Subject: Motorised lifting frame for geriatric chairs

Hello,

We fit out care homes. One customer moves residents in heavy, high-backed geriatric chairs, and the pushing is hurting its carers. We want a small motorised lifting frame that a carer wheels up behind an occupied chair. It takes up the chair's rear end and drives it along. We need about 12 a year at around €2,800 each, and have no money for tooling.

The chairs are fixed. A 25 mm square tube crosses the rear, its underside 250 to 270 mm above the floor. Ahead of it the space is open for 200 mm, 450 mm wide, from the floor to the top of the tube. Nothing stands behind it. Chair and sitter weigh up to 130 kg, of which 80 kg rests on that tube. The rear castors must hang 30 mm clear within 20 seconds. With the chair empty, our fitters want 120 mm of lift, to change castors.

It should drive at 4 km/h, climb 1:12 ramps and be steered with one hand, with the grips 850 to 1,000 mm high. A stop button must halt it within 1 m on the level. For corridors and our van, keep it within 600 mm wide, 500 mm long and 25 kg.

It works indoors on smooth floors with flush thresholds, and is wiped down with disinfectant. It should drive for an hour on a charge. The home has chargers for 36 V lithium packs (42 V, 2 A, 5.5 x 2.1 mm plug), and its insurer allows 700 W of rated drive motors. Our fitters service with hand tools only.

I understand that you have the usual light-engineering shop, with welding, presses, machining, sheet work, woodworking and printers, plus outside suppliers for castings, mouldings, extrusions, plating and electronics.

Regards

# The design

**What the chair and the ramp ask for**

- Lift: 80 kg is about 800 N on the chair's tube. The tube may bear on one side only.
- Ramp: chair and frame at their limits weigh 155 kg. With an assumed 2% rolling resistance, 1:12 needs 155 x 9.81 x (0.083 + 0.02) = 157 N. Starting on the ramp at 0.5 m/s² adds 78 N.
- Height: a tube at 270 mm must rise to 300 mm for driving and to 390 mm for castor work.

**Decisions**

1. **Carry the chair's rear; don't tow it.** A hitched tug at the 25 kg limit presses on the floor with 245 N. At a friction of 0.5 it pulls 123 N, too little for the ramp. If the chair's rear rests on the frame, its 800 N gives the drive wheels their grip. I set the pads at x = 272 mm and the drive axle at x = 269 mm, so all of that load goes into the wheels.

2. **Two driven wheels and two swivel castors.** A single steered drive wheel would need a steering motor and a pivot. Two wheels at different speeds steer with no steering joint, and one thumb joystick commands both. Each wheel needs 157 x 0.0875 / 2 = 6.9 N m on the ramp, and 10.3 N m when starting there. The motors give 7.5 N m rated and 15 N m peak. At 4 km/h the 175 mm wheel turns at 121 rpm, slow enough for direct drive without gears. Two 350 W motors just use the insurer's 700 W.

3. **Hub motors on clamped stub axles.** I buy the wound stators, magnet rings and solid tyres, and turn the shell, cover and axle, so that the axle suits my clamp. The clamp grips 48 mm of a 16 mm axle, and its plate bears on a flat that takes the motor's torque. With the whole load on one pad, a wheel takes 800 x 221 / 300 = 589 N, or some 650 N with its share of the frame. That acts 38 mm outside the clamp and makes 25 N m. The flatted, hollow section has about 305 mm³, so it sees some 81 MPa in bending. Even trebled by the notch at the flat's end, that is under C45's yield of some 305 MPa.

4. **Rods that pull the bar up from above.** An actuator pushing from below doesn't fit: the carriage's plate starts 182 mm above the floor, and an actuator body is 468 mm long. So each body hangs from a post, and its rod pulls. The rod is then in tension and can't buckle. One central actuator would leave the guides to hold the bar level, so I use two, 332 mm apart, levelled by encoders.
   - With everything on one pad, one side takes 800 x 237 / 332 = 571 N. Guide friction brings that to about 860 N.
   - A 1.5 N m gear motor on a Tr14 x 3 screw at 40% efficiency gives 1,250 N. I rate it at 1,200 N.
   - At 110 rpm the bar rises at 5.5 mm/s. At 40% efficiency the friction angle is about 6.4°, above the lead angle of 4.4°, so the screw should hold the load without a brake. If it creeps in a test under load, the gear motors need brakes.
   - Each screw hangs in a double-row angular contact bearing 3200. With everything on one pad, it takes about 860 N along its axis. A 6200 would be 5 mm shorter, but catalogues advise at most a quarter of the static rating for so small a bearing, or some 590 N. In a 3200 the 860 N count as some 600 N, against a static rating of about 4,000 N.

5. **Acetal shoes take the moment, not the rods.** The load stands 83 mm ahead of the rods, which makes 66 N m. Two shoes, 100 mm high, slide on the posts' front flanges and carry it. The lift bar is 35 x 35 x 2.5 mm square tube on a 10 mm yoke. Even alone, with all the load on one pad, the bar sees about 16 MPa there (54 N m on 3.3 cm³).

6. **Heels stop the chair's tube, lips keep it.** They stand 28 mm apart for the 25 mm tube. At the lowest position the lips reach 242 mm, so a tube at 250 mm passes over them. The heels then reach 272 mm, so for a tube at 270 mm the carer raises the bar a little before docking.

7. **Anti-tip rollers ahead of the wheels.** With the load over the axle, a light forward push on the handle lifts the castors. Two rollers, 121 mm ahead of the axle and 11 mm off the floor, catch the frame after 5°. At the foot of a 1:12 ramp the floor rises 10 mm over that distance, so they should just pass.

8. **Bolted angle on a plywood board.** A welded frame needs a fixture, which twelve units a year at this price won't repay. Sawn and drilled 6063 angle needs none, and a bent member can be changed with hand tools. The 12 mm board is T-shaped: its tongue passes between the wheels and its ears carry the castors. Steel sleeves take the axle clamps' bolts through it, so no wood is squeezed there.

9. **A stop that brakes without power.** The stop button cuts the coils of a contactor and of two relays. The contactor drops all four motors, and the relays short the wheels' windings. A blown fuse or an empty battery does the same.

**Making twelve a year**

- Sawn and drilled: rails, posts, legs, arms, outriggers, handlebar, lift bar, actuator tubes.
- Routed: the board.
- Laser-cut, some bent: stainless brackets and cheeks, axle plates, spacers, heat plate, rubber pads. A brake can't bend so deep a U for the top brackets, so each is two lapped L-shaped cheeks.
- Turned, some then milled: wheel shells, covers, axles, actuator caps, bearing blocks, couplings, rods.
- Milled: shoes, collars, axle blocks, the yoke's edges.
- Printed: control box, lid, battery tray and switch rails in PA12; joystick pod in clear resin. Moulds would break the price.
- Bought: castors, gear motors, lead screws with nuts, bearings, a 36 V 4.4 Ah pack, wheel drivers, relays, joystick, stop station.

**Where the cables run**

- Each wheel's cable leaves through its hollow axle, passes under the board and over the battery, comes up through a 26 x 22 mm hole, and climbs inside the right leg to the box. The supply cable uses the same hole and leg.
- The actuators' cables run inside the legs, with a connector in each. The joystick's cable hangs in a free loop to its own plug, whose seven poles fit no actuator socket.

**Assembly and service**

1. Build the hub wheels. Build each actuator as an open cartridge, wire it, and slide it into its tube.
2. Bolt rails and castors to the board. Add posts, legs, arms and brackets.
3. Fit axle blocks, wheels, circlips, plates and outriggers. Hang the actuators and close their collars.
4. Slide the carriage onto the rod eyes and add the shoes.
5. Fit handlebar, pod, and the box with its boards. Connect the battery and screw its tray on last.

Wheels, castors, actuators and shoes come off whole with hand tools. A wheel's cable has no plug, so changing a wheel means opening the box.

**Check against the brief**

- Chair's tube: met, as the lips start at 242 mm, under its 250, and a 28 mm gap takes its 25. Space ahead of it: kept by the model, whose wheels span 366 mm and whose rollers reach 158 mm beyond the heels; to be checked again for the moved axle.
- Load of 80 kg on the tube: by calculation axles, lift bar and lift motors carry it, also with all of it on one pad. So do the lead screws' 3200 bearings, which are still to be tested under it. Posts, rails, yoke and their joints must be worked out before release.
- Castors 30 mm clear within 20 s: met. From the lowest position to 300 mm is 70 mm, or 13 s.
- Lift of 120 mm: met. The pads reach 410 mm, 140 mm above the highest tube.
- 4 km/h: met, as 350 W at 7.5 N m is some 445 rpm and 121 are needed. 1:12 ramp with 130 kg: not shown. It takes 6.9 of the 7.5 N m rated, so above 2.9% rolling resistance the motors need more torque. That resistance and the grip left with the axle moved are to be tested, and so is the rollers' 1 mm of clearance at the ramp's foot, as the loaded tyres give a little; if they touch, they must sit higher.
- One-handed steering: to be tested, as the joystick's pad stands 78 mm above the grip's middle; if a thumb can't reach it, the pod must move. Grips at 898 mm: met. Flush thresholds: met, as the lowest parts, the rollers, clear the floor by 11 mm.
- Stop within 1 m: to be tested; I estimate 0.5 to 0.8 m.
- Width 504 mm: met. Length about 432 mm, with the cable loop: whether the 68 mm left are enough depends on how far the axle moves.
- Mass: estimated at 20 to 23 kg without the wheel brakes, to be weighed with them.
- An hour's driving: to be tested. The pack holds 158 Wh, and level driving should take about 80 W, plus what holds the wheel brakes off.
- 36 V, the charger's plug and 700 W: met.
- Disinfectant: missed by the cotton grip tape and the fabric strap, which soak it up and must give way to rubber and plastic; the rest is to be tested. Hand tools: met for exchanging whole wheels, castors, actuators and shoes; missed for the pressed-in bearings and stretched-on tyres, which need a workshop. To ask the buyer: may the fitters swap in a spare wheel and send us the worn one?
- Twelve a year without tooling: met.
- Price: not costed; it must be, against the €2,800, before release. Sawn angle, plywood and printed cases serve it. The home-built actuators and hub wheels work against it, and are the first place to save.

Weak spots, all still open:

- There is no parking brake. With its windings shorted, the frame still creeps at an estimated 0.2 to 0.3 m/s on the ramp, so it must be parked on the level with the chair set down. Each drive wheel needs a spring-applied brake that presses on its tyre from behind, as only 4 mm are free between hub and clamp; it must hold over 155 x 9.81 x 0.083 x 0.0875 / 2 = 5.5 N m, and adds weight and cost. The stop button's circuit may release it only while driving, and a hand lever must free it when a flat battery strands a resident.
- The gap between yoke and tyres closes to 7 mm and has no guard. The lift therefore runs only while a button is held. A pressure-sensitive strip under the yoke must also stop the lowering when it meets a hand; it has to fit those 7 mm.
- Nothing senses obstacles. The controller must at least cut the drive when the wheels fall behind the stick's speed.
- Once on its anti-tip rollers, the frame can't drive over them, as they unload the drive wheels. A hard stop, or braking downhill, may tip it onto them; this is to be tested. The drive axle must move ahead of the pads, so that the chair's weight keeps the castors down and the wheels braking. The castors then take some of the wheels' load, so how far has to be worked out against the 235 N that starting on the ramp needs; the board grows with it.
- If the bar jams at full actuator force, the shoes' cheeks see about 17 MPa, twice what they see with all the load on one pad. Acetal yields at some 65 MPa, but the slot's 1 mm corners raise the stress; by how much has to be worked out, and the cheeks thickened if need be.

**What could still roll off, tip or trap a hand**

The model that follows has none of the changes called for above. All of them hold up its release, and so does the buyer's answer about worn wheels.

design.py (build123d, millimetres) builds the pieces and their assembly, and ends with product, the parts list, where each made piece names the folder of its shop programs. Its other words: bodies: what moves as one, the first standing still; joins: how the copies of a body hold; joints: a tree, each at 0 in the pose drawn; stops: copies that meet at the end of a range; couples: gears, screws, belts and cables; rolls: how it runs on the floor; cables: drawn only; order: each copy with the way it comes from, and how far; show: about six seconds of the product at work; along: threaded on before the wire is fixed; bends: pressed aside as the other moves; carries: the load of its use; yearly: how many are made in a year; spec: the ratings, loads, sizes and flows of such a product; drives: what moves each axis; tools: tool points with their payload. Part 1 of 4:

FILE: design.py
"""Powered lift and drive unit for a geriatric chair.

Two hub wheels drive and steer it. Two in-line actuators pull a cross bar up under the chair's rear rail.
x points forward to the chair, y to the carer's left, z up. Copy 1 of a pair is on the right, copy 2 on the left.
"""
import math
from functools import cache

from build123d import *


RIGHT, LEFT = -1, 1
SIDES = (RIGHT, LEFT)
UP, DOWN = (0, 0, 1), (0, 0, -1)
BOTTOM = (Align.CENTER, Align.CENTER, Align.MIN)
PITCH = {3: 0.5, 4: 0.7, 5: 0.8, 6: 1, 8: 1.25}  # ISO metric coarse
CLEAR = {3: 3.4, 4: 4.5, 5: 5.5, 6: 6.6, 8: 9}  # ISO 273 medium

# ---- Castors: 80 mm swivel castor on a 100 x 85 plate
CASTOR_D, CASTOR_W, CASTOR_H, CASTOR_TRAIL = 80, 30, 108, 36
CASTOR_PLATE, CASTOR_PLATE_T, CASTOR_PATTERN = (85, 100), 3, (60, 80)
CASTOR_HUB, CASTOR_AXLE, CASTOR_SHEET, CASTOR_RACE, CASTOR_RACE_H = 40, 10, 2.5, 64, 10
CASTOR_X, CASTOR_Y = 62, 128
CASTOR_TURN = {RIGHT: 165, LEFT: 180}

# ---- Base
BOARD_W, BOARD_T, EAR_L, TONGUE_W = 390, 12, 126, 228
BOARD_L = 310
BOARD_INSIDE_R = 6  # room for the router's cutter
DECK = CASTOR_H + BOARD_T
CABLE_HOLE, CABLE_HOLE_R, CABLE_HOLE_X, CABLE_HOLE_Y = (26, 22), 4, 71, -33
RAIL, RAIL_T = 50, 4
RAIL_Y, FOOT_Z = TONGUE_W / 2, DECK + RAIL_T

# ---- Anti-tip outriggers, of the rails' angle, under the axle clamps
OUTRIGGER_Y, OUTRIGGER_L, OUTRIGGER_NOSE = 62, 138, 30
ROLLER_D, ROLLER_W, ROLLER_BUSH = 50, 20, (8.2, 12, 22)
ROLLER_X, ROLLER_CLEAR = 390, 11  # the rollers land after 5 degrees, and just clear the foot of a 1:12 ramp

# ---- Battery tray under the board; its own origin is the middle of its lower rear edge
BATTERY, BATTERY_R, BATTERY_PLAY = (135, 90, 60), 4, 0.5  # scooter pack, 10S2P of 18650 cells
TRAY_X, TRAY_WALL, TRAY_R, TRAY_BAY = 54, 3, 6, 29  # plug and fuse lie in the bay behind the pack
TRAY_EAR, TRAY_EAR_X, TRAY_PATTERN, TRAY_NOTCH = (16, 18, 4), 106, (80, 114), (13, 8)
FOAM_SIZE, FOAM_T, FOAM_SET, FOAM_Y = (125, 60), 10, 7, 10
BATTERY_PLUG, BATTERY_PLUG_AT, BATTERY_PLUG_IN = (16, 8, 16), (28, 26), 7  # XT60
FUSE_AT, FUSE_Z = (12, -20), 12

# ---- Side frames
ANGLE, POST_T, LEG_T = 40, 4, 3
POST_X, POST_Y, POST_TOP = 209, RAIL_Y - RAIL_T, 958
ARM_X0, ARM_X1, ARM_TOP = 68, POST_X - POST_T - 1, 915
LEG_X, LEG_Y, LEG_TOP, LEAN = 8, POST_Y - POST_T, ARM_TOP - ANGLE, 11  # the arm rests on the leg
GUARD_X, GUARD_L, GUARD_T, GUARD_H, GUARD_PLAY = 104, 48, 1.5, 36, 0.4
HANDLE_D, HANDLE_WALL, HANDLE_L, HANDLE_X, HANDLE_PLAY = 28, 2, 496, 88, 0.4
HANDLE_Z = ARM_TOP - LEG_T - HANDLE_D / 2 - 0.05
HANDLE_SCREW_Y, HANDLE_FLUTES, FLUTE_W, FLUTE_DEEP = 88, 16, 1.2, 0.4
GRIP_TURNS, GRIP_LAP, GRIP_ADHESIVE = 7, 0.3, 0.15
HANDLE_SLEEVE_D, HANDLE_SLEEVE_WALL, HANDLE_SLEEVE_L = 8, 1.2, 25.3
GRIP_D, GRIP_Y, END_CAP_D, END_CAP_Y, END_CAP_L = 30, LEG_Y + 1, 33, 219, 33
POD_SCREW_X, SECOND_POD_SCREW_X = 135, 114
LEG_FOOT_SCREWS = [(27, 147), (39, 160)]  # x, z
LEG_TOP_SCREW = (180, 861)
ARM_SCREW = (179, 883)
STRAP_X, STRAP_W, STRAP_T, STRAP_Z, STRAP_SLOPE = 118, 25, 2, 508, 38

# ---- Hub wheel; its own z runs outward along the axle from the tyre's inner side
WHEEL_D, WHEEL_X, WHEEL_Y, TYRE_W = 175, 269, 126, 48
WHEEL_Z = WHEEL_D / 2
RIM_R, FLANGE_R, FACE_R, FACE_Z = 66, 71, 54, 57
RIM_Z0, RIM_Z1 = 3, 43
SPOKES, SPOKE_W, SPOKE_L, SPOKE_BLEND, SPOKE_SLIT, SPOKE_TURN = 3, 8, 42, 14, 3.5, 90
HUB_CAP_R, HUB_CAP_T, HUB_CAP_PLAY = 52, 1.5, 0.2
RING_R, MAGNET_Z0, MAGNET_Z1, SHELL_FLOOR = 57.5, 8, 38, 44
RIBS, RIB_W, RIB_R0, RIB_R1, RIB_DEEP = 5, 5, 21, 50, 7
MAGNETS, MAGNET_W, MAGNET_T, MAGNET_R = 30, 10.4, 2.5, 52
STATOR_SLOTS, STATOR_R, STATOR_Z0, STATOR_Z1, TOOTH_W, COIL_OVER = 27, 51.5, 12, 38, 4.6, 4
STATOR_SEAT, STATOR_SEAT_Z, KEY, KEY_L, KEY_Z = 20, 20, 6, 14, 29  # DIN 6885 key
OUTER_BEARING, INNER_BEARING = (15, 32, 9, 20.4), (17, 35, 10, 22.8)  # 6002 and 6003: bore, outside, width, inner ring
COVER_T, COVER_FLOOR, COVER_SCREWS, COVER_SCREW_R = 4, 2, 6, 61.75
AXLE_D, AXLE_FLAT, AXLE_Z0, AXLE_BORE, AXLE_COLLAR, LEAD_EXIT_Z = 16, 6, -66, 8.5, 22, 11
HALL_R0, HALL_ARC, PCB_T = 34, 100, 1.6
HALL_SIZE, HALL_PITCH, HALL_LEG_R, HALL_NOTCH = (1.5, 4.1, 3), 1.27, 50.3, (1.6, 4.2, 4)  # flat TO-92 case
HALL_ANGLES = [k * 3 * 360 / STATOR_SLOTS for k in (-1, 0, 1)]  # every third tooth, 240 electrical degrees apart
CLAMP_W, CLAMP_L, CLAMP_H, CLAMP_Y, CLAMP_PATTERN, CLAMP_PLATE_T = 50, 48, 25, 88, (32, 22), 10
CLAMP_SLEEVE_D, CLAMP_SLEEVE_WALL = 14, 2.5
CLAMP_TOP, CLAMP_UNDER = CASTOR_H - WHEEL_Z, WHEEL_Z - AXLE_FLAT - CLAMP_PLATE_T
AXLE_FLAT_END = CLAMP_Y + CLAMP_L / 2 - WHEEL_Y  # the flat's end stops on the clamp's plate, and a circlip holds the other way
AXLE_GROOVE, AXLE_GROOVE_Z = (15.2, 1.1), AXLE_FLAT_END - CLAMP_L - 1.1  # DIN 471

# ---- Actuator; its own z runs up from the lower end of its body
ACT_X, ACT_Y, ACT_Z, ACT_D, ACT_L = POST_X - ANGLE / 2, 166, 400, 45, 468
ACT_TURN = {RIGHT: 45, LEFT: 225}
ACT_WALL, CAP_FLANGE, SLIP, PLUG_SLIP = 2.5, 6, 0.45, 0.3  # play in the raw bores of tube and rod
ACT_BORE = ACT_D - 2 * ACT_WALL
SPIGOT_R = (ACT_BORE - SLIP) / 2
EYE_D, EYE_Z, EYE_PIN = 20, 493, 8
GROMMET_R, GROMMET_D = 15.5, 7
ROD_D, ROD_WALL, ROD_CHAMFER = 20, 2, 0.7
STROKE, UNDER = 180, 3  # the lift stands 3 above its lower stop
LOWER_CAP_H, BUSH_D, BUSH_L, SEAL_Z, SEAL_GROOVE = 30, 23, 20, 3.5, (23.4, 2.65)  # ISO 3547 bush, O-ring 20 x 2
NUT_D, NUT_L, NUT_SOCKET, SCREW_D, SCREW_LEAD = 34, 35, 15, 14, 3  # Tr14 x 3
NUT_Z = LOWER_CAP_H + UNDER
BLOCK_Z, BLOCK_H, BLOCK_FLOOR = LOWER_CAP_H + STROKE + NUT_L, 70, 19
BLOCK_HOLE, BLOCK_CUP, THRUST_SEAT_L = 18, 31, 19
THRUST_BEARING, CIRCLIP_GROOVE = (10, 30, 14, 16.4), (31.4, 1.3)  # 3200, double-row for the rod's pull, and DIN 472
THRUST_Z = BLOCK_Z + BLOCK_FLOOR
SCREW_TIP_Z, TIP_GUIDE_L, TANG, TANG_D, TANG_Z0, TANG_Z1 = 42, 8, 5, 8.5, 290, 298
DOG_D, DOG_Z, DOG_H, DOG_SLOT, DOG_PLAY, DOG_BORE_L, DOG_SCREW_Z = 20, 291, 26, 8, 0.2, 14, 17
MOUNT_PILOT, MOUNT_H, MOUNT_SINK = 3, 12, 7
BLOCK_TOP = BLOCK_Z + BLOCK_H
MOUNT_Z = BLOCK_TOP - MOUNT_PILOT
MOTOR_D, MOTOR_GEAR, MOTOR_CAN, MOTOR_ENCODER, MOTOR_BOSS, MOTOR_PCD, MOTOR_SHAFT, MOTOR_FLAT = 36, 39.5, 57, 14, 22, 28, 8, 3
MOTOR_Z, CUSHION_Z, CUSHION_T = MOUNT_Z + MOUNT_H, 390, 4
TOP_CAP_Z = 446
SWITCH_SIZE, SWITCH_PINS, SWITCH_PIN_L, DIODE = (5.8, 12.8, 6.5), 5.08, 3.5, (3.6, 7.6)  # subminiature microswitch and DO-15 case
SWITCH_STEP_X, SWITCH_STEP, SWITCH_DOWN, WIRE_FLAT_X = 12.8, 16, 7.5, 17.4
SWITCH_RAIL_W, SWITCH_RAIL_PLAY, SWITCH_LEAD, LEAD_GROOVE, LEAD_GROOVE_AT = 26, 0.5, 1.2, 1.4, 27
TUBE_SCREW_Z = {"lower cap": 25, "block": BLOCK_Z + 6, "mount": (BLOCK_TOP + MOTOR_Z) / 2, "top cap": TOP_CAP_Z + 8}
TUBE_SCREW_HOLE, TUBE_SCREW_SEAT = 5.8, 19.2  # each head seats on its spigot and stands in the tube's wall as a dowel

# ---- Actuator brackets; their own z runs outward from the post, y up from the pin
BRACKET_T, BRACKET_R = 2.5, 2.5
PIN_OUT = ACT_Y - POST_Y
TOP_BRACKET_GAP, TOP_BRACKET_SCREWS = EYE_D + 0.5, (6, 43)
TOP_BRACKET_SIDE = [(-4, 0), (52, 0), (52, 34, 6), (7, PIN_OUT + 11, 8), (-11, PIN_OUT + 11, 8), (-11, 42, 8), (-4, 22, 8)]
COLLAR_D, COLLAR_H, COLLAR_Z, COLLAR_BACK, COLLAR_SLIT = 54, 35, 437.5, 27, 2
COLLAR_LUG_W, COLLAR_LUG_OUT, COLLAR_LUG_SCREW, COLLAR_LUG_PITCH, COLLAR_PIN_IN = 18, 39, 33, 18, 21
COLLAR_BRACKET_GAP, COLLAR_BRACKET_SCREWS = COLLAR_D + 0.2, (-6, 26)
COLLAR_BRACKET_SIDE = [(-17, 0), (37, 0), (37, 14, 5), (6, 49, 6), (-17, 49, 6)]

# ---- Lift carriage
BAR, BAR_WALL, BAR_L, BAR_X, BAR_Z = 35, 2.5, 322, 250, 195
BAR_PLUG_T, BAR_PLUG_IN = 3, 12
BAR_SCREWS_Y, PAD_Y, PAD_SIZE = (-120, 0, 120), 71, (13, 34, 3)
SLEEVE_D, SLEEVE_WALL, SLEEVE_L = 12, 2.5, 26.5  # keeps the screws' heads flush with the bar
BAR_MID, BAR_TOP = BAR_X + BAR / 2, BAR_Z + BAR
BAR_SCREW_X = BAR_X + 22
CATCH_T, CATCH_FOOT, CATCH_FOOT_H, CATCH_SCREWS, CATCH_GAP = 10, 24, 20, (6, 18), 28  # heels and lips take a chair's rail of up to 25 between them
LIP_Y, LIP_H, LIP_TAB, HEEL_Y, HEEL_H = 88, 50, 24, 116, 80  # the lips stand 12 above the pads
YOKE_T, YOKE_SET_BACK, FORK_W, FORK_X = 10, 10, 32, ACT_X - 11
TONGUE_T, TONGUE_L, PLUG_L, ROD_SHOULDER, ROD_PIN, ROD_PIN_Z = 12, 23, 20, 2, 5, 12
FORK_PLAY, YOKE_PLAY = 2.4, 0.5  # take up the frame's errors between the two rods
ROD_EYE_Z = -YOKE_PLAY - YOKE_T - EYE_PIN / 2
ROD_L = ACT_Z + NUT_Z + NUT_SOCKET - BAR_Z - YOKE_PLAY - ROD_SHOULDER
SHOE_BACK, SHOE_FRONT, SHOE_FOOT, SHOE_H, SHOE_FOOT_H = 18, 20, 40, 100, 24
SHOE_LAP, SHOE_WEB, SHOE_PLAY, SHOE_EDGE_PLAY, SHOE_ROOT_R = 23, 14, 0.25, 0.5, 1
SHOE_SCREWS = [(31, -4), (31, 14)]  # ahead of the post, and outward from its flange's edge
FLANGE_EDGE_Y = POST_Y - ANGLE

# ---- Control box; its own x runs to the carer's right, y up the legs, z toward the carer
BOX_W, BOX_H, BOX_D, LID_D, BOX_R, BOX_WALL, BOX_UP = 200, 160, 62, 14, 6, 3, 540
LID_PATTERN = (186, 146)
BOX_PATTERN, BOX_FOOT, BOX_FOOT_T = (172, 116), (25, 42), 8
BOX_PAD_T, BOX_PAD_W, BOX_PAD_L = 2, 36, 204
PLUG_X, PLUG_Z = (60, -4, -47), 48  # right actuator, pod, left actuator
TOGGLE_X, LAMP_X, JACK_X, TOP_ROW_Z = -65, -51, -80, 34
STOP_X, STOP_Z, STOP_A, STOP_BASE_H, STOP_H, STOP_HEAD_D, STOP_RISE, STOP_TRAVEL = 42, 36, 68, 33, 57, 40, 32, 5
STOP_SCREWS = [(-27, -20), (27, -20)]
PLUG_TIP = 50
ROUND_POLES = {"Lift": 6, "Pod": 7}  # the pod's plug fits no socket of a motor
GLAND_X, GLAND_Y, SUPPLY_GLAND_AT = 28, -64, (52, 62)
GLAND, SUPPLY_GLAND = (12, 15, 6.2, 22), (16, 19, 8.2, 25)  # thread, across flats, bore, height
LINK_SIZE, LINK_UP, LINK_Y = (30, 12, 10), 680, 78  # the actuators' in-line connectors
CLIP_BASE, CLIP_LOOP, CLIP_T = (20, 28), (10, 22, 10), 1.5
PLATE_SIZE, PLATE_T, PLATE_PATTERN, PLATE_Z = (184, 76), 4, (172, 62), 12
DRIVER_SIZE, DRIVER_X, DRIVER_Y, DRIVER_PATTERN = (42, 63), 22, -5, (35, 56)
CONTROL_SIZE, CONTROL_PATTERN, CONTROL_Z = (92, 98), (84, 90), 48  # on posts, with 5 and more under its pins
RELAY, RELAY_PITCH, RELAY_X = (52, 34.5, 31), 59.6, 69
CONTACTOR_AT, TAB_Z = (0, 57.5), 11
CONTACTOR_TABS = (-18, 2, 18), (-2.5, 9.5)  # coil, out and in of each pole
BRAKE_TABS = (19, 6, -7, -20), (-6, 6)  # coil, then the break, make and common contact of each pole

# ---- Joystick pod; its own origin is the middle of its underside
POD_X, POD_Y, POD_L, POD_W, POD_H, POD_R, POD_WALL = 111, -92, 108, 66, 31.5, 14, 2.5
POD_LID_T, POD_SKIRT, POD_LID_PATTERN = 2.5, 4, (90, 50)
STICK_X, STICK_Z, STICK_DOME_R, STICK_PAD_D, STICK_TOP, STICK_TILT = -29, 28, 14, 20, 33, 20
BUTTONS = {"Down": (22, 9), "Up": (38, -5)}
BUTTON_HOLE, BUTTON_TRAVEL, POD_CABLE_Y, POD_CABLE_Z = 7, 1.5, -5, 21
RELIEF_HOLE, RELIEF_FLATS, RELIEF_PANEL, RELIEF_HEAD, RELIEF_HEAD_T, RELIEF_TAIL, RELIEF_CORD = 10, 9, 2, 13, 5.6, 8.4, 5  # strain relief bushing for a round cord
POD_PCB_X, POD_PCB_SIZE, POD_PCB_PATTERN, POD_PCB_Z = -18, (50, 38), (42, 30), 19.4


# ======== Shared features

def seat(at, up):
    """The place of a part whose own z points along up."""
    return Plane(at, z_dir=up).location


def grid(pattern, x=0, y=0):
    return [(x + i * pattern[0] / 2, y + k * pattern[1] / 2) for i in (-1, 1) for k in (-1, 1)]


def polar(r, degrees):
    return r * math.cos(math.radians(degrees)), r * math.sin(math.radians(degrees))


def circle_of(r, count, start=0):
    return [polar(r, start + k * 360 / count) for k in range(count)]


def outline(corners, plane=Plane.XY):
    """A face through corners (x, y) or (x, y, radius)."""
    face = Face(Wire.make_polygon([c[:2] for c in corners]))
    for c in corners:
        if len(c) == 3:
            face = face.fillet_2d(c[2], [face.vertices().sort_by_distance((*c[:2], 0))[0]])
    return plane * (face if face.normal_at().Z > 0 else -face)


def spin(profile, mode=Mode.ADD):
    """Revolves a profile of (radius, z) about z."""
    revolve(outline(profile, Plane.XZ), Axis.Z, mode=mode)


def disc(d, z0, z1, at=((0, 0),), mode=Mode.ADD):
    with Locations(*[(x, y, z0) for x, y in at]):
        Cylinder(d / 2, z1 - z0, align=BOTTOM, mode=mode)


def brick(x0, x1, y0, y1, z0, z1, mode=Mode.ADD):
    with Locations((x0, y0, z0)):
        Box(x1 - x0, y1 - y0, z1 - z0, align=Align.MIN, mode=mode)


def hole(at, along, d, depth, **more):
    return dict(at=tuple(at), along=tuple(along), d=d, depth=depth, **more)


def tapped(at, along, size, deep):
    """A thread of that depth, drilled three pitches further."""
    return hole(at, along, round(size - PITCH[size], 1), deep + 3 * PITCH[size], tap=size, tap_depth=deep)


def drill(holes):
    for h in holes:
        with Locations(seat(h["at"], h["along"])):
            Cylinder(h.get("ream", h["d"]) / 2, h["depth"], align=BOTTOM, mode=Mode.SUBTRACT)
            if "tap" in h:
                Cylinder(h["tap"] / 2, h["tap_depth"], align=BOTTOM, mode=Mode.SUBTRACT)
            if "point" in h:
                with Locations((0, 0, h["depth"])):
                    Cone(h["d"] / 2, 0, h["d"] / 2 / math.tan(math.radians(h["point"] / 2)), align=BOTTOM, mode=Mode.SUBTRACT)
            if "countersink" in h:
                Cone(h["countersink"] / 2, 0, h["countersink"] / 2, align=BOTTOM, mode=Mode.SUBTRACT)


def thread(d, pitch, z0, z1, male=False, at=(0, 0)):
    return {"male": male, "d": d, "pitch": pitch, "from": [*at, z0], "to": [*at, z1]}


def threads_of(holes):
    return [{"male": False, "d": h["tap"], "pitch": PITCH[h["tap"]], "from": list(h["at"]),
             "to": list(Vector(h["at"]) + Vector(h["along"]) * h["tap_depth"])} for h in holes if "tap" in h]


# ======== Places

def frame_place(plane, side):
    """The place of a right-hand member, or of its mirrored twin on the left."""
    flip = lambda v: Vector(v.X, -v.Y, v.Z)
    return plane.location if side == RIGHT else Plane(flip(plane.origin), -flip(plane.x_dir), flip(plane.z_dir)).location


LEG_UP = Vector(math.sin(math.radians(LEAN)), 0, math.cos(math.radians(LEAN)))
LEG_BACK = Vector(-LEG_UP.Z, 0, LEG_UP.X)
RAIL_PLANE = Plane((0, -RAIL_Y, DECK))
POST_PLANE = Plane((POST_X, -POST_Y, FOOT_Z), UP, (-1, 0, 0))
LEG_PLANE = Plane((LEG_X, -LEG_Y, FOOT_Z), LEG_UP, (0, 1, 0))
ARM_PLANE = Plane((ARM_X0, -LEG_Y, ARM_TOP), (1, 0, 0), (0, 1, 0))
OUTRIGGER_PLANE = Plane((WHEEL_X - CLAMP_W / 2, -OUTRIGGER_Y, CLAMP_UNDER), (1, 0, 0), DOWN)
ROLLER = {s: seat((ROLLER_X, s * OUTRIGGER_Y, ROLLER_CLEAR + ROLLER_D / 2), (0, -s, 0)) for s in SIDES}
TRAY_L, TRAY_W = 2 * TRAY_WALL + TRAY_BAY + BATTERY[0] + 2 * BATTERY_PLAY, BATTERY[1] + 2 * (TRAY_WALL + BATTERY_PLAY)
TRAY_H, PACK_X = TRAY_WALL + BATTERY[2] + FOAM_SET, TRAY_WALL + TRAY_BAY + BATTERY_PLAY + BATTERY[0] / 2
TRAY = Pos(TRAY_X, 0, CASTOR_H - TRAY_H)
PACK, FUSE = TRAY * Pos(PACK_X, 0, TRAY_WALL), TRAY * Location((*FUSE_AT, FUSE_Z), (0, 0, -90))
BOX = Plane(Vector(LEG_X, 0, FOOT_Z) + LEG_UP * BOX_UP + LEG_BACK * BOX_PAD_T, (0, -1, 0), LEG_BACK).location
POD = Pos(POD_X, POD_Y, ARM_TOP)
WHEEL = {s: Plane((WHEEL_X, s * WHEEL_Y, WHEEL_Z), DOWN, (0, s, 0)).location for s in SIDES}
ACTUATOR = {s: Location((ACT_X, s * ACT_Y, ACT_Z), (0, 0, ACT_TURN[s])) for s in SIDES}
CASTOR = {s: Pos(CASTOR_X, s * CASTOR_Y, CASTOR_H) for s in SIDES}
SWIVEL = {s: CASTOR[s] * Rot(0, 0, CASTOR_TURN[s]) for s in SIDES}


def on_post(side, z):
    return Plane((ACT_X, side * POST_Y, z), (-side, 0, 0), (0, side, 0)).location


def in_leg(up, y, ahead):
    return tuple(Vector(LEG_X, y, FOOT_Z) + LEG_UP * up - LEG_BACK * ahead)


def on_box_top(x, z):
    return BOX * Plane((x, BOX_H / 2, z), (1, 0, 0), (0, 1, 0)).location


def under_box(x):
    return BOX * Plane((x, -BOX_H / 2, PLUG_Z), (1, 0, 0), (0, -1, 0)).location


def point(place, *at):
    return tuple((place * Pos(*at)).position)


def way(place, *along):
    return tuple(Vector(point(place, *along)) - place.position)


STOP = on_box_top(STOP_X, STOP_Z)
CASTOR_BOLTS = [p for s in SIDES for p in grid(CASTOR_PATTERN, CASTOR_X, s * CASTOR_Y)]
CLAMP_BOLTS = [p for s in SIDES for p in grid(CLAMP_PATTERN, WHEEL_X, s * CLAMP_Y)]
TRAY_SCREWS = grid(TRAY_PATTERN, TRAY_X + TRAY_EAR_X)
POST_FOOT_SCREWS = [(ACT_X, FOOT_Z + 14), (ACT_X, FOOT_Z + 35)]
TOP_SCREWS = [(ACT_X, ACT_Z + EYE_Z + y) for y in TOP_BRACKET_SCREWS]
COLLAR_SCREWS = [(ACT_X, COLLAR_Z + y) for y in COLLAR_BRACKET_SCREWS]
POD_SCREWS_X = {RIGHT: (SECOND_POD_SCREW_X, POD_SCREW_X), LEFT: (POD_SCREW_X,)}


# ======== Base and frame

BOARD_OUTLINE = [(x, s * y, r) for s in SIDES for x, y, r in
                 [(0, BOARD_W / 2, 2), (EAR_L, BOARD_W / 2, 2), (EAR_L, RAIL_Y, BOARD_INSIDE_R), (BOARD_L, RAIL_Y, 2)][::-s]]


CLAMP_SLEEVE_HOLE = CLAMP_SLEEVE_D + 0.2
BOARD_PILOTS = [hole((x, y, 0), UP, 2.8, 9.5) for x, y in TRAY_SCREWS]


def cable_hole():
    return Pos(CABLE_HOLE_X, CABLE_HOLE_Y) * outline([(*grid(CABLE_HOLE)[k], CABLE_HOLE_R) for k in (0, 2, 3, 1)])


def make_base_board():
    with BuildPart() as board:
        extrude(outline(BOARD_OUTLINE), BOARD_T)
        disc(CLEAR[8], 0, BOARD_T, CASTOR_BOLTS, Mode.SUBTRACT)
        disc(CLAMP_SLEEVE_HOLE, 0, BOARD_T, CLAMP_BOLTS, Mode.SUBTRACT)
        extrude(cable_hole(), BOARD_T, mode=Mode.SUBTRACT)
        drill(BOARD_PILOTS)
    return board.part


def make_clamp_sleeve():
    """Takes a clamp bolt's force through the board, so that no wood lies in the axle's clamp."""
    return make_ring(CLAMP_SLEEVE_D - 2 * CLAMP_SLEEVE_WALL, CLAMP_SLEEVE_D, BOARD_T)


def member_hole(plane, at, along, d, wall, **more):
    """A hole through one flange of a right-hand member, given at its place in the product."""
    start = plane.to_local_coords(Vector(at))
    return hole(start, plane.to_local_coords(Vector(at) + Vector(along)) - start, d, wall + 2, **more)


def side_holes(plane, spots, wall):
    return [member_hole(plane, (x, plane.origin.Y, z), (0, 1, 0), CLEAR[6], wall) for x, z in spots]


RAIL_HOLES = side_holes(RAIL_PLANE, LEG_FOOT_SCREWS + POST_FOOT_SCREWS, RAIL_T) + [
    member_hole(RAIL_PLANE, (x, y, DECK), UP, CLEAR[8], RAIL_T) for x, y in CASTOR_BOLTS + CLAMP_BOLTS if -RAIL_Y < y < 0]
POST_HOLES = side_holes(POST_PLANE, POST_FOOT_SCREWS + COLLAR_SCREWS + [LEG_TOP_SCREW, ARM_SCREW] + TOP_SCREWS, POST_T)
LEG_HOLES = side_holes(LEG_PLANE, LEG_FOOT_SCREWS + [LEG_TOP_SCREW], LEG_T) + [
    member_hole(LEG_PLANE, point(BOX, x, y, -BOX_PAD_T), -LEG_BACK, CLEAR[5], LEG_T) for x, y in grid(BOX_PATTERN) if x > 0]
ARM_HOLES = {s: side_holes(ARM_PLANE, [ARM_SCREW, TOP_SCREWS[0]], LEG_T) + [member_hole(ARM_PLANE, (HANDLE_X, -HANDLE_SCREW_Y, ARM_TOP), DOWN, CLEAR[5], LEG_T)]
             + [member_hole(ARM_PLANE, (x, -HANDLE_SCREW_Y, ARM_TOP), DOWN, 3.3, LEG_T + 1, tap=4, tap_depth=LEG_T + 1.5) for x in POD_SCREWS_X[s]] for s in SIDES}
ARM_EYE = hole((HANDLE_X - ARM_X0, ARM_TOP - HANDLE_Z + HANDLE_PLAY / 2, 0), UP, HANDLE_D + HANDLE_PLAY, LEG_T)
OUTRIGGER_HOLES = [member_hole(OUTRIGGER_PLANE, (x, y, CLAMP_UNDER), DOWN, CLEAR[8], RAIL_T) for x, y in CLAMP_BOLTS if y < 0] + [
    member_hole(OUTRIGGER_PLANE, ROLLER[RIGHT].position, (0, -1, 0), 8.2, RAIL_T)]
POST_L, LEG_L, ARM_L = POST_TOP - FOOT_Z, (LEG_TOP - FOOT_Z) / LEG_UP.Z, ARM_X1 - ARM_X0


def angle_member(size, wall, length, holes, side, mitre=0, nose=0):
    """A length of equal angle along x, its heel on the axis. Its ends stay open; where a hand meets them, their edges are broken."""
    over, tip = (size * math.tan(math.radians(angle)) for angle in (mitre, nose))
    with BuildPart() as member:
        if nose:
            extrude(outline([(0, 0), (length, 0), (length + tip, size), (0, size)], Plane.XZ), -size)
        else:
            extrude(outline([(0, 0), (length, 0), (length + over, size), (over, size)]), size)
        brick(0, length + over + tip, wall, size, wall, size, Mode.SUBTRACT)
        drill(holes)
        if side == LEFT:
            mirror(about=Plane.YZ, mode=Mode.REPLACE)
    return member.part


def make_right_rail():
    return angle_member(RAIL, RAIL_T, BOARD_L, RAIL_HOLES, RIGHT)


def make_left_rail():
    return angle_member(RAIL, RAIL_T, BOARD_L, RAIL_HOLES, LEFT)


def make_right_post():
    return angle_member(ANGLE, POST_T, POST_L, POST_HOLES, RIGHT)


def make_left_post():
    return angle_member(ANGLE, POST_T, POST_L, POST_HOLES, LEFT)


def make_right_leg():
    return angle_member(ANGLE, LEG_T, LEG_L, LEG_HOLES, RIGHT, LEAN)


def make_left_leg():
    return angle_member(ANGLE, LEG_T, LEG_L, LEG_HOLES, LEFT, LEAN)


def make_right_arm():
    return angle_member(ANGLE, LEG_T, ARM_L, ARM_HOLES[RIGHT] + [ARM_EYE], RIGHT)


def make_left_arm():
    return angle_member(ANGLE, LEG_T, ARM_L, ARM_HOLES[LEFT] + [ARM_EYE], LEFT)


def make_right_outrigger():
    return angle_member(RAIL, RAIL_T, OUTRIGGER_L, OUTRIGGER_HOLES, RIGHT, nose=OUTRIGGER_NOSE)


def make_left_outrigger():
    return angle_member(RAIL, RAIL_T, OUTRIGGER_L, OUTRIGGER_HOLES, LEFT, nose=OUTRIGGER_NOSE)


def make_roller():
    bore, r, side = ROLLER_BUSH[1] / 2 + 0.1, ROLLER_D / 2, (ROLLER_BUSH[2] - ROLLER_W) / 2
    with BuildPart() as roller:
        spin([(bore, side), (r, side, 3), (r, side + ROLLER_W, 3), (bore, side + ROLLER_W)])
    return roller.part


LEG_SPACER_OUTLINE = [(16, 136, 3), (50, 136, 3), (50, DECK + RAIL, 3), (16, DECK + RAIL, 3)]


def make_leg_spacer():
    """Sets the leg's foot in by the thickness of the post, inside which its top lies."""
    with BuildPart() as spacer:
        extrude(outline(LEG_SPACER_OUTLINE), POST_T)
        disc(CLEAR[6], 0, POST_T, LEG_FOOT_SCREWS, Mode.SUBTRACT)
    return spacer.part


HANDLE_HOLES = [hole((0, s * HANDLE_SCREW_Y, -HANDLE_D / 2), UP, d, depth) for d, depth in ((CLEAR[5], HANDLE_D + 2), (HANDLE_SLEEVE_D + 0.2, 2 * HANDLE_WALL)) for s in SIDES]


def handlebar_section():
    """Of fluted stock tube."""
    r = HANDLE_D / 2
    with BuildSketch() as section:
        Circle(r)
        Circle(r - HANDLE_WALL, mode=Mode.SUBTRACT)
        with PolarLocations(r, HANDLE_FLUTES, 180 / HANDLE_FLUTES):
            Polygon((-FLUTE_DEEP, 0), (FLUTE_DEEP, -FLUTE_W), (FLUTE_DEEP, FLUTE_W), align=None, mode=Mode.SUBTRACT)
    return section.sketch


def make_handlebar():
    with BuildPart() as bar:
        extrude(Plane.XZ * handlebar_section(), HANDLE_L / 2, both=True)
        drill(HANDLE_HOLES)
    return bar.part


def make_handlebar_sleeve():
    """Takes a screw's force through the hollow handlebar to its upper wall."""
    return make_ring(HANDLE_SLEEVE_D - 2 * HANDLE_SLEEVE_WALL, HANDLE_SLEEVE_D, HANDLE_SLEEVE_L)


def make_grip():
    """Each turn of the tape laps the one before."""
    length, bore, r = END_CAP_Y - GRIP_Y, HANDLE_D / 2 + GRIP_ADHESIVE, GRIP_D / 2
    turn = length / GRIP_TURNS
    with BuildPart() as grip:
        spin([(bore, length), (bore, 0)] + [p for k in range(GRIP_TURNS) for p in ((r, k * turn), (r - GRIP_LAP, (k + 1) * turn))])
    return grip.part


def make_end_cap():
    inside, tight = HANDLE_L / 2 - END_CAP_Y, 0.975 * HANDLE_D / 2
    with BuildPart() as cap:
        spin([(tight, 0), (END_CAP_D / 2, 0, 1), (END_CAP_D / 2, END_CAP_L, 5), (0, END_CAP_L), (0, inside), (tight, inside)])
    return cap.part


def make_edge_guard():
    """Covers the arm's lower edge next to the hand."""
    with BuildPart() as guard:
        brick(0, GUARD_L, -LEG_T / 2 - GUARD_T, LEG_T / 2 + GUARD_T, -GUARD_T, GUARD_H)
        fillet(guard.edges().filter_by(Axis.X).group_by(Axis.Z)[0], GUARD_T)
        brick(0, GUARD_L, -(LEG_T + GUARD_PLAY) / 2, (LEG_T + GUARD_PLAY) / 2, 0, GUARD_H, Mode.SUBTRACT)
    return guard.part


def make_cable_strap():
    """Wraps the right post; its tail runs back to the pod cable's loop."""
    t, rear, reach = STRAP_T, -ANGLE, STRAP_X - POST_X
    rise, tall = -reach * math.tan(math.radians(STRAP_SLOPE)), STRAP_W / math.cos(math.radians(STRAP_SLOPE))
    with BuildPart() as strap:
        with BuildSketch():
            add(outline([(reach, -t), (t, -t, t), (t, ANGLE + t, t), (-POST_T - 1, ANGLE + t), (rear - t, POST_T + 1), (rear - t, 0), (reach, 0)]))
            add(outline([(rear, 0), (0, 0), (0, ANGLE), (-POST_T, ANGLE), (rear, POST_T)]), mode=Mode.SUBTRACT)
        extrude(amount=2 * rise, both=True)
        extrude(outline([(t, 0), (reach, rise, 8), (reach, rise - tall, 8), (t, -tall)], Plane.XZ), 2 * ANGLE, both=True, mode=Mode.INTERSECT)
    return strap.part


# ======== Castor, bought

CASTOR_AXLE_AT = (-CASTOR_TRAIL, 0, CASTOR_D / 2 - CASTOR_H)
CASTOR_CROWN = -CASTOR_PLATE_T - CASTOR_RACE_H


def make_castor_plate():
    pin, under = CASTOR_AXLE / 2 + 1, CASTOR_CROWN - CASTOR_SHEET - 0.2
    with BuildPart() as plate:
        with BuildSketch():
            RectangleRounded(*CASTOR_PLATE, 7.5)
        extrude(amount=-CASTOR_PLATE_T)
        disc(CLEAR[8], -CASTOR_PLATE_T, 0, grid(CASTOR_PATTERN), Mode.SUBTRACT)
        spin([(0, -1), (23, -1), (23, -CASTOR_PLATE_T), (29, -7.9), (pin, -7.9), (pin, under), (9, under), (6, under - 3), (0, under - 3)])  # race and king pin
    return plate.part


def make_castor_fork():
    with BuildPart() as fork:
        with BuildSketch(Plane.YZ):
            with Locations((0, CASTOR_CROWN - CASTOR_H)):
                RectangleRounded(CASTOR_HUB + 2 * CASTOR_SHEET, 2 * CASTOR_H, 2.5 * CASTOR_SHEET)
                RectangleRounded(CASTOR_HUB, 2 * CASTOR_H - 2 * CASTOR_SHEET, 1.5 * CASTOR_SHEET, mode=Mode.SUBTRACT)
        extrude(amount=CASTOR_D, both=True)
        with BuildSketch(Plane.XZ):
            with Locations(CASTOR_AXLE_AT[::2]):
                Circle(1.3 * CASTOR_AXLE)
            with Locations((0, CASTOR_CROWN - CASTOR_RACE_H / 2)):
                Rectangle(CASTOR_RACE, CASTOR_RACE_H)
            make_hull()
        extrude(amount=CASTOR_D, both=True, mode=Mode.INTERSECT)
        spin([(0, CASTOR_CROWN), (CASTOR_RACE / 2, CASTOR_CROWN), (29, -8), (0, -8)])  # lower race
        disc(CASTOR_AXLE + 2.2, 2 * CASTOR_CROWN, 0, mode=Mode.SUBTRACT)
        with Locations(seat(CASTOR_AXLE_AT, (0, 1, 0))):
            Cylinder(CASTOR_AXLE / 2, CASTOR_HUB + 21)
        for s in SIDES:  # the axle's head and nut
            with BuildSketch(Plane(Vector(CASTOR_AXLE_AT) + (0, s * (CASTOR_HUB / 2 + CASTOR_SHEET), 0), (1, 0, 0), (0, s, 0))):
                RegularPolygon(8, 6, major_radius=False)
            extrude(amount=6.5)
    return fork.part


def make_castor_wheel():
    hub, side, r = CASTOR_HUB / 2 - 0.2, CASTOR_W / 2, CASTOR_D / 2
    half = [(CASTOR_AXLE / 2 + 0.1, hub), (11, hub), (11, 6), (26, 6), (27, side), (r, side, 7)]
    with BuildPart() as wheel:
        spin(half + [(c[0], -c[1], *c[2:]) for c in half[::-1]])
    return wheel.part


# ======== Hub wheel

SEAT_FIT, HUB_FIT = 0.01, 0.02  # bearing seats are M7 in a housing that stands and N7 in the turning hub
AXLE_SLIP = 0.01  # g6: the axle stands still under its load, so it slides, greased, into the inner rings and no force passes the balls
AXLE_FLOAT, TYRE_STRETCH = 0.3, 4  # the cover can't pinch the bearings; the tyre's bore is 3% under the rim
OUTER_SEAT_R, OUTER_SEAT_END = (OUTER_BEARING[1] - HUB_FIT) / 2, SHELL_FLOOR + OUTER_BEARING[2]
INNER_SEAT_R, INNER_SEAT_END = (INNER_BEARING[1] - HUB_FIT) / 2, COVER_FLOOR - INNER_BEARING[2]
SHELL_RELIEF = 25
SHELL_RIM = [(RIM_R - 1, RIM_Z0), (RIM_R, RIM_Z0 + 1), (RIM_R, RIM_Z1), (FLANGE_R - 0.5, RIM_Z1), (FLANGE_R, RIM_Z1 + 0.5), (FLANGE_R, TYRE_W - 1)]
SHELL_FACE = [(FACE_R, FACE_Z), (FLANGE_R - 2, TYRE_W + 2), (FLANGE_R, TYRE_W - 1)]
SHELL_BORE = [(RING_R + 0.5, RIM_Z0), (RING_R, RIM_Z0 + 0.5), (RING_R, MAGNET_Z1), (RING_R - 2.5, MAGNET_Z1), (RING_R - 2.5, SHELL_FLOOR),
              (OUTER_SEAT_R + 0.5, SHELL_FLOOR), (OUTER_SEAT_R, SHELL_FLOOR + 0.5), (OUTER_SEAT_R, OUTER_SEAT_END), (SHELL_RELIEF / 2, OUTER_SEAT_END)]
COVER_SCREW_AT = circle_of(COVER_SCREW_R, COVER_SCREWS)
SHELL_HOLES = [tapped((x, y, RIM_Z0), UP, 4, 10) for x, y in COVER_SCREW_AT]


def rib_pockets():
    with BuildSketch() as pockets:
        Circle(RIB_R1)
        Circle(RIB_R0, mode=Mode.SUBTRACT)
        with PolarLocations(RIB_R1 / 2, RIBS):
            Rectangle(RIB_R1 + 2, RIB_W, mode=Mode.SUBTRACT)
        fillet(pockets.vertices(), 6)
    return pockets.sketch


def star(length, width):
    with BuildSketch() as arms:
        with PolarLocations(length / 2, SPOKES, SPOKE_TURN):
            SlotCenterToCenter(length, width)
    return arms.sketch


def hub_recess(inset=0):
    """The recess round the three spokes."""
    with BuildSketch() as recess:
        Circle(HUB_CAP_R - inset)
        add(star(SPOKE_L, SPOKE_W + 2 * inset), mode=Mode.SUBTRACT)
        fillet(recess.vertices().sort_by_distance((0, 0, 0))[:SPOKES], SPOKE_BLEND - inset)
    return recess.sketch


def make_wheel_shell():
    with BuildPart() as shell:
        spin(SHELL_RIM + SHELL_FACE[-2::-1] + [(0, FACE_Z), (0, OUTER_SEAT_END + 1), (SHELL_RELIEF / 2, OUTER_SEAT_END + 1)] + SHELL_BORE[::-1])
        extrude(Plane.XY.offset(SHELL_FLOOR) * rib_pockets(), RIB_DEEP, dir=UP, mode=Mode.SUBTRACT)
        extrude(Plane.XY.offset(FACE_Z) * hub_recess(), HUB_CAP_T, dir=DOWN, mode=Mode.SUBTRACT)
        extrude(Plane.XY.offset(FACE_Z) * star(SPOKE_L, SPOKE_SLIT), HUB_CAP_T, dir=DOWN, mode=Mode.SUBTRACT)  # the slit that splits each spoke
        drill(SHELL_HOLES)
    return shell.part


def make_hub_cap():
    """The dark inlay between the spokes."""
    with BuildPart() as cap:
        extrude(hub_recess(HUB_CAP_PLAY), HUB_CAP_T, dir=UP)
    return cap.part


COVER_BACK, COVER_NOSE, COVER_HOLE, COVER_PILOT_R = RIM_Z0 - COVER_T, INNER_SEAT_END - 2, 28, RING_R - 0.03
COVER_OUTSIDE = [(22, COVER_NOSE), (31, COVER_BACK), (FLANGE_R - 1, COVER_BACK), (FLANGE_R, COVER_BACK + 1)]
COVER_RIM = [(COVER_PILOT_R - 0.5, RIM_Z0 + 3), (COVER_PILOT_R, RIM_Z0 + 2.5), (COVER_PILOT_R, RIM_Z0), (FLANGE_R - 0.3, RIM_Z0), (FLANGE_R, RIM_Z0 - 0.3), (FLANGE_R, COVER_BACK + 1)]
COVER_BORE = [(RING_R - 3, RIM_Z0 + 3), (RING_R - 3, COVER_FLOOR), (INNER_SEAT_R + 0.5, COVER_FLOOR), (INNER_SEAT_R, COVER_FLOOR - 0.5),
              (INNER_SEAT_R, INNER_SEAT_END), (COVER_HOLE / 2, INNER_SEAT_END), (COVER_HOLE / 2, COVER_NOSE)]
COVER_HOLES = [hole((x, y, COVER_BACK), UP, CLEAR[4], COVER_T + 1, countersink=9) for x, y in COVER_SCREW_AT]


def make_wheel_cover():
    with BuildPart() as cover:
        spin(COVER_OUTSIDE + COVER_RIM[-2::-1] + COVER_BORE)
        drill(COVER_HOLES)
    return cover.part


def steps(rounds, lead_in=0.5):
    """A shaft's profile from its end inward, through (diameter, from, to), each with a lead-in."""
    profile = []
    for d, a, b in rounds:
        shoulder = not profile or d / 2 - profile[-1][0] > 2 * lead_in
        profile += [(d / 2 - lead_in, a)] * shoulder + [(d / 2, a + math.copysign(lead_in, b - a)), (d / 2, b)]
    return profile


AXLE_INNER = [(AXLE_D - 0.04, AXLE_Z0, COVER_NOSE), (INNER_BEARING[0] - AXLE_SLIP, COVER_NOSE, COVER_FLOOR + AXLE_FLOAT), (AXLE_COLLAR, COVER_FLOOR + AXLE_FLOAT, LEAD_EXIT_Z)]
AXLE_OUTER = [(OUTER_BEARING[0] - AXLE_SLIP, OUTER_SEAT_END, SHELL_FLOOR), (STATOR_SEAT + 0.02, SHELL_FLOOR, STATOR_SEAT_Z), (AXLE_COLLAR, STATOR_SEAT_Z, LEAD_EXIT_Z)]
AXLE_BORE_END, KEY_FLOOR = LEAD_EXIT_Z + 4, STATOR_SEAT / 2 - 3.5
LEAD_EXIT = hole((AXLE_COLLAR / 2, 0, LEAD_EXIT_Z), (-1, 0, 0), 7, AXLE_COLLAR / 2)


def make_axle():
    with BuildPart() as axle:
        spin([(0, AXLE_Z0)] + steps(AXLE_INNER, 0.4)[:-1] + steps(AXLE_OUTER, 0.4)[-2::-1] + [(0, OUTER_SEAT_END)])
        disc(AXLE_BORE, AXLE_Z0, AXLE_BORE_END, mode=Mode.SUBTRACT)
        drill([LEAD_EXIT])
        brick(AXLE_FLAT, AXLE_D, -AXLE_D, AXLE_D, AXLE_Z0, AXLE_FLAT_END, Mode.SUBTRACT)
        add(Pos(0, 0, AXLE_GROOVE_Z) * make_ring(AXLE_GROOVE[0], AXLE_COLLAR, AXLE_GROOVE[1]), mode=Mode.SUBTRACT)
        with BuildSketch(Plane.YZ.offset(KEY_FLOOR)):
            with Locations((0, KEY_Z)):
                SlotOverall(KEY_L, KEY, rotation=90)
        extrude(amount=KEY, mode=Mode.SUBTRACT)
    return axle.part


def make_axle_circlip():
    inner, back, lug, wide, gap, eye = AXLE_GROOVE[0] / 2, 2.2, 3.7, 3.4, 3.3, 1.7
    with BuildPart() as clip:
        with BuildSketch():
            with Locations((-0.2 * back, 0)):
                Circle(inner + 0.8 * back)
            with Locations((inner, 0)):
                Rectangle(2 * lug, gap + 2 * wide)
            Circle(inner + lug, mode=Mode.INTERSECT)
            Circle(inner, mode=Mode.SUBTRACT)
            with Locations((inner, 0)):
                Rectangle(4 * lug, gap, mode=Mode.SUBTRACT)
            with Locations(*[(inner + 1.4, s * (gap + wide) / 2) for s in SIDES]):
                Circle(eye / 2, mode=Mode.SUBTRACT)
        extrude(amount=1)
    return clip.part


def make_stator_key():
    with BuildPart() as key:
        with BuildSketch(Plane.YZ):
            SlotOverall(KEY_L, KEY, rotation=90)
        extrude(amount=KEY)
    return key.part


STATOR_YOKE_R, STATOR_SHOE_R = 37, 49.5
HALL_AT = [Rot(0, 0, angle) * Pos(STATOR_R - HALL_NOTCH[0], 0, STATOR_Z0 + HALL_NOTCH[2]) for angle in HALL_ANGLES]


def make_stator_core():
    """A stack of laminations on a pressed carrier."""
    with BuildPart() as core:
        with BuildSketch(Plane.XY.offset(STATOR_Z0)):
            Circle(STATOR_R)
            Circle(STATOR_SHOE_R, mode=Mode.SUBTRACT)
            with PolarLocations(STATOR_R, STATOR_SLOTS, 180 / STATOR_SLOTS):
                Rectangle(8, 2.2, mode=Mode.SUBTRACT)
            with PolarLocations(43, STATOR_SLOTS):
                Rectangle(15, TOOTH_W)
            Circle(STATOR_YOKE_R)
            Circle(STATOR_YOKE_R - 5, mode=Mode.SUBTRACT)
        extrude(amount=STATOR_Z1 - STATOR_Z0)
        disc(2 * STATOR_YOKE_R - 8, KEY_Z - 1.5, KEY_Z + 1.5)
        disc(STATOR_SEAT + 12, STATOR_SEAT_Z, STATOR_Z1)
        disc(11, STATOR_Z0, STATOR_Z1, circle_of(24, 5), Mode.SUBTRACT)
        disc(STATOR_SEAT, STATOR_Z0, STATOR_Z1, mode=Mode.SUBTRACT)
        brick(0, KEY_FLOOR + KEY + 0.3, -KEY / 2, KEY / 2, STATOR_Z0, STATOR_Z1, Mode.SUBTRACT)
        with Locations(*HALL_AT):  # notches in three teeth time the Hall sensors
            Box(*HALL_NOTCH, align=(Align.MIN, Align.CENTER, Align.MAX), mode=Mode.SUBTRACT)
    return core.part


def make_stator_winding():
    tall, mid = STATOR_Z1 - STATOR_Z0, (STATOR_Z0 + STATOR_Z1) / 2
    with BuildPart() as winding:
        with BuildSketch(*[Plane((*polar(STATOR_YOKE_R + 0.3, a), mid), (*polar(1, a + 90), 0), (*polar(1, a), 0))
                           for a in (k * 360 / STATOR_SLOTS for k in range(STATOR_SLOTS))]):
            RectangleRounded(8.4, tall + 2 * COIL_OVER, 2)
            Rectangle(TOOTH_W, tall, mode=Mode.SUBTRACT)
        extrude(amount=11.5)
        add(Pos(0, 0, STATOR_Z0 - 3) * make_ring(2 * STATOR_YOKE_R - 3, 2 * STATOR_YOKE_R + 3, 2))  # the links from coil to coil
    return winding.part

def make_magnet_ring():
    with BuildPart() as ring:
        with BuildSketch(Plane.XY.offset(MAGNET_Z0)):
            Circle(RING_R - 0.03)
            Circle(MAGNET_R + MAGNET_T, mode=Mode.SUBTRACT)
            with PolarLocations(MAGNET_R, MAGNETS):
                Rectangle(MAGNET_T + 0.2, MAGNET_W, align=(Align.MIN, Align.CENTER))
        extrude(amount=MAGNET_Z1 - MAGNET_Z0)
    return ring.part


def make_hall_sensor():
    """Hangs from the end of its notch; its legs reach past the coils to the board."""
    leg_x, reach = HALL_LEG_R - STATOR_R + HALL_NOTCH[0], HALL_NOTCH[2] + COIL_OVER
    with BuildPart() as sensor:
        Box(*HALL_SIZE, align=(Align.MIN, Align.CENTER, Align.MAX))
        with Locations(*[(leg_x, k * HALL_PITCH) for k in (-1, 0, 1)]):
            Box(0.4, 0.45, reach, align=(Align.CENTER, Align.CENTER, Align.MAX))
    return sensor.part


def make_hall_board():
    """The sensors' legs locate it."""
    with BuildPart() as board:
        with BuildSketch():
            Circle(STATOR_R)
            Circle(HALL_R0, mode=Mode.SUBTRACT)
            add(outline([(0, 0), polar(2 * STATOR_R, -HALL_ARC / 2), polar(2 * STATOR_R, HALL_ARC / 2)]), mode=Mode.INTERSECT)
        extrude(amount=PCB_T)
    return board.part


def make_tyre():
    r, bore, mid = WHEEL_D / 2, RIM_R - TYRE_STRETCH / 2, TYRE_W / 2
    with BuildPart() as tyre:
        spin([(bore, RIM_Z0), (FLANGE_R + 0.3, RIM_Z0), (FLANGE_R + 1, 0), (r, 0, 14), (r, TYRE_W, 14), (FLANGE_R + 1, TYRE_W - 0.5), (FLANGE_R + 0.3, RIM_Z1), (bore, RIM_Z1)])
        for z in (mid - 7, mid + 7):  # tread
            spin([(r - 1.5, z - 0.8), (r + 1, z - 1.2), (r + 1, z + 1.2), (r - 1.5, z + 0.8)], Mode.SUBTRACT)
        with Locations((0, 0, mid - 14), (0, 0, mid + 14)):
            with PolarLocations(r, 40, 4.5):
                Box(5, 1.6, 10, mode=Mode.SUBTRACT)
    return tyre.part


def make_axle_block():
    with BuildPart() as block:
        brick(-CLAMP_W / 2, CLAMP_W / 2, -CLAMP_L / 2, CLAMP_L / 2, CLAMP_TOP - CLAMP_H, CLAMP_TOP)
        with BuildSketch(Plane.XZ):
            with Locations((0, -AXLE_D / 2)):
                SlotCenterToCenter(AXLE_D, AXLE_D, rotation=90)
        extrude(amount=CLAMP_L, both=True, mode=Mode.SUBTRACT)
        disc(CLEAR[8], -CLAMP_H, CLAMP_H, grid(CLAMP_PATTERN), Mode.SUBTRACT)
    return block.part


def make_axle_plate():
    """Bears on the axle's flat, which takes the motor's torque."""
    with BuildPart() as plate:
        with BuildSketch():
            RectangleRounded(CLAMP_W + 4, CLAMP_L, 4)
        extrude(amount=CLAMP_PLATE_T)
        disc(CLEAR[8], 0, CLAMP_PLATE_T, grid(CLAMP_PATTERN), Mode.SUBTRACT)
    return plate.part


# ======== In-line actuator

def head_holes(z, depth):
    return [hole((0, s * ACT_D / 2, z), (0, -s, 0), TUBE_SCREW_HOLE, depth) for s in SIDES]


def screw_seats(z):
    """Two opposite threads, then their spot faces."""
    return [hole((0, s * TUBE_SCREW_SEAT, z), (0, -s, 0), 2.5, 6.6, tap=3, tap_depth=5.8) for s in SIDES] + head_holes(z, ACT_D / 2 - TUBE_SCREW_SEAT)


TUBE_HOLES = [h for z in TUBE_SCREW_Z.values() for h in head_holes(z, ACT_WALL + 1)]


def make_actuator_tube():
    with BuildPart() as tube:
        disc(ACT_D, CAP_FLANGE, ACT_L - CAP_FLANGE)
        disc(ACT_BORE, 0, ACT_L, mode=Mode.SUBTRACT)
        drill(TUBE_HOLES)
    return tube.part


BUSH_SEAT_R, ROD_HOLE_R = BUSH_D / 2, ROD_D / 2 + 0.15
LOWER_CAP_OUTSIDE = steps([(2 * SPIGOT_R, LOWER_CAP_H, CAP_FLANGE), (ACT_D, CAP_FLANGE, 1.5)]) + [(ACT_D / 2 - 1.5, 0)]
LOWER_CAP_BORE = [(BUSH_SEAT_R + 0.4, LOWER_CAP_H), (BUSH_SEAT_R, LOWER_CAP_H - 0.4), (BUSH_SEAT_R, LOWER_CAP_H - BUSH_L - 1), (ROD_HOLE_R, LOWER_CAP_H - BUSH_L - 1), (ROD_HOLE_R, 0)]
LOWER_CAP_HOLES = screw_seats(TUBE_SCREW_Z["lower cap"])


def make_lower_cap():
    with BuildPart() as cap:
        spin(LOWER_CAP_OUTSIDE + LOWER_CAP_BORE[::-1])
        disc(SEAL_GROOVE[0], SEAL_Z, SEAL_Z + SEAL_GROOVE[1], mode=Mode.SUBTRACT)
        brick(SWITCH_STEP_X, ACT_D, -ACT_D, ACT_D, LOWER_CAP_H - SWITCH_STEP, LOWER_CAP_H, Mode.SUBTRACT)  # seat of the switch rail
        drill(LOWER_CAP_HOLES)
    return cap.part


THRUST_SEAT_R, CIRCLIP_Z, CUP_R, CUP_Z = (THRUST_BEARING[1] - SEAT_FIT) / 2, THRUST_Z + THRUST_BEARING[2], BLOCK_CUP / 2, THRUST_Z + THRUST_SEAT_L
BLOCK_OUTSIDE = steps([(2 * SPIGOT_R, BLOCK_TOP, BLOCK_Z + 0.5)]) + [(SPIGOT_R - 0.5, BLOCK_Z)]
BLOCK_BORE = [(CUP_R + 0.5, BLOCK_TOP), (CUP_R, BLOCK_TOP - 0.5), (CUP_R, CUP_Z + 1), (THRUST_SEAT_R, CUP_Z), (THRUST_SEAT_R, THRUST_Z), (12, THRUST_Z), (12, THRUST_Z - 1),
              (BLOCK_HOLE / 2, THRUST_Z - 1), (BLOCK_HOLE / 2, BLOCK_Z)]
BLOCK_HOLES = screw_seats(TUBE_SCREW_Z["block"])


def make_bearing_block():
    """Its cup reaches up round the coupling, and centres the motor on the lead screw."""
    with BuildPart() as block:
        spin(BLOCK_OUTSIDE + BLOCK_BORE[::-1])
        disc(CIRCLIP_GROOVE[0], CIRCLIP_Z, CIRCLIP_Z + CIRCLIP_GROOVE[1], mode=Mode.SUBTRACT)
        brick(SWITCH_STEP_X, ACT_D, -ACT_D, ACT_D, BLOCK_Z, BLOCK_Z + SWITCH_STEP, Mode.SUBTRACT)  # seat of the switch rail
        brick(WIRE_FLAT_X, ACT_D, -ACT_D, ACT_D, BLOCK_Z, BLOCK_TOP, Mode.SUBTRACT)  # way for the switches' leads
        drill(BLOCK_HOLES)
    return block.part


MOUNT_BORE_R = MOTOR_BOSS / 2 + 0.05
MOUNT_OUTSIDE = steps([(BLOCK_CUP - 0.05, MOUNT_Z, BLOCK_TOP), (2 * SPIGOT_R, BLOCK_TOP, MOTOR_Z - 0.5)]) + [(SPIGOT_R - 0.5, MOTOR_Z)]
MOUNT_BORE = [(MOUNT_BORE_R + 0.4, MOUNT_Z), (MOUNT_BORE_R, MOUNT_Z + 0.4), (MOUNT_BORE_R, MOTOR_Z)]
MOTOR_SCREW_AT = circle_of(MOTOR_PCD / 2, 4, 45)
MOUNT_HOLES, MOUNT_COUNTERBORE = screw_seats(TUBE_SCREW_Z["mount"]), 6.5


def make_motor_mount():
    with BuildPart() as mount:
        spin(MOUNT_OUTSIDE + MOUNT_BORE[::-1])
        disc(CLEAR[3], MOUNT_Z, MOTOR_Z, MOTOR_SCREW_AT, Mode.SUBTRACT)
        disc(MOUNT_COUNTERBORE, MOUNT_Z, MOUNT_Z + MOUNT_SINK, MOTOR_SCREW_AT, Mode.SUBTRACT)
        brick(WIRE_FLAT_X, ACT_D, -ACT_D, ACT_D, MOUNT_Z, MOTOR_Z, Mode.SUBTRACT)
        drill(MOUNT_HOLES)
    return mount.part


DOG_OUTSIDE = steps([(DOG_D, DOG_H, 0.5)]) + [(DOG_D / 2 - 0.5, 0)]
DOG_GAP = TANG + DOG_PLAY
DOG_BORE = hole((0, 0, DOG_H), DOWN, MOTOR_SHAFT - 0.2, DOG_BORE_L + 0.5, point=118)  # blind, so that the fork's faces stay whole
DOG_HOLES = [tapped((DOG_D / 2, 0, DOG_SCREW_Z), (-1, 0, 0), 4, 8)]


def make_fork_coupling():
    """Held on the motor shaft's flat; its fork turns the lead screw's tang."""
    with BuildPart() as fork:
        spin([(0, DOG_H)] + DOG_OUTSIDE + [(0, 0)])
        drill([DOG_BORE])
        disc(MOTOR_SHAFT + 0.02, DOG_H - DOG_BORE_L, DOG_H, mode=Mode.SUBTRACT)
        brick(-DOG_D, DOG_D, -DOG_GAP / 2, DOG_GAP / 2, 0, DOG_SLOT, Mode.SUBTRACT)
        drill(DOG_HOLES)
    return fork.part


TOP_CAP_SPIGOT = steps([(2 * SPIGOT_R, TOP_CAP_Z, ACT_L - CAP_FLANGE), (ACT_D, ACT_L - CAP_FLANGE, ACT_L - 1)])
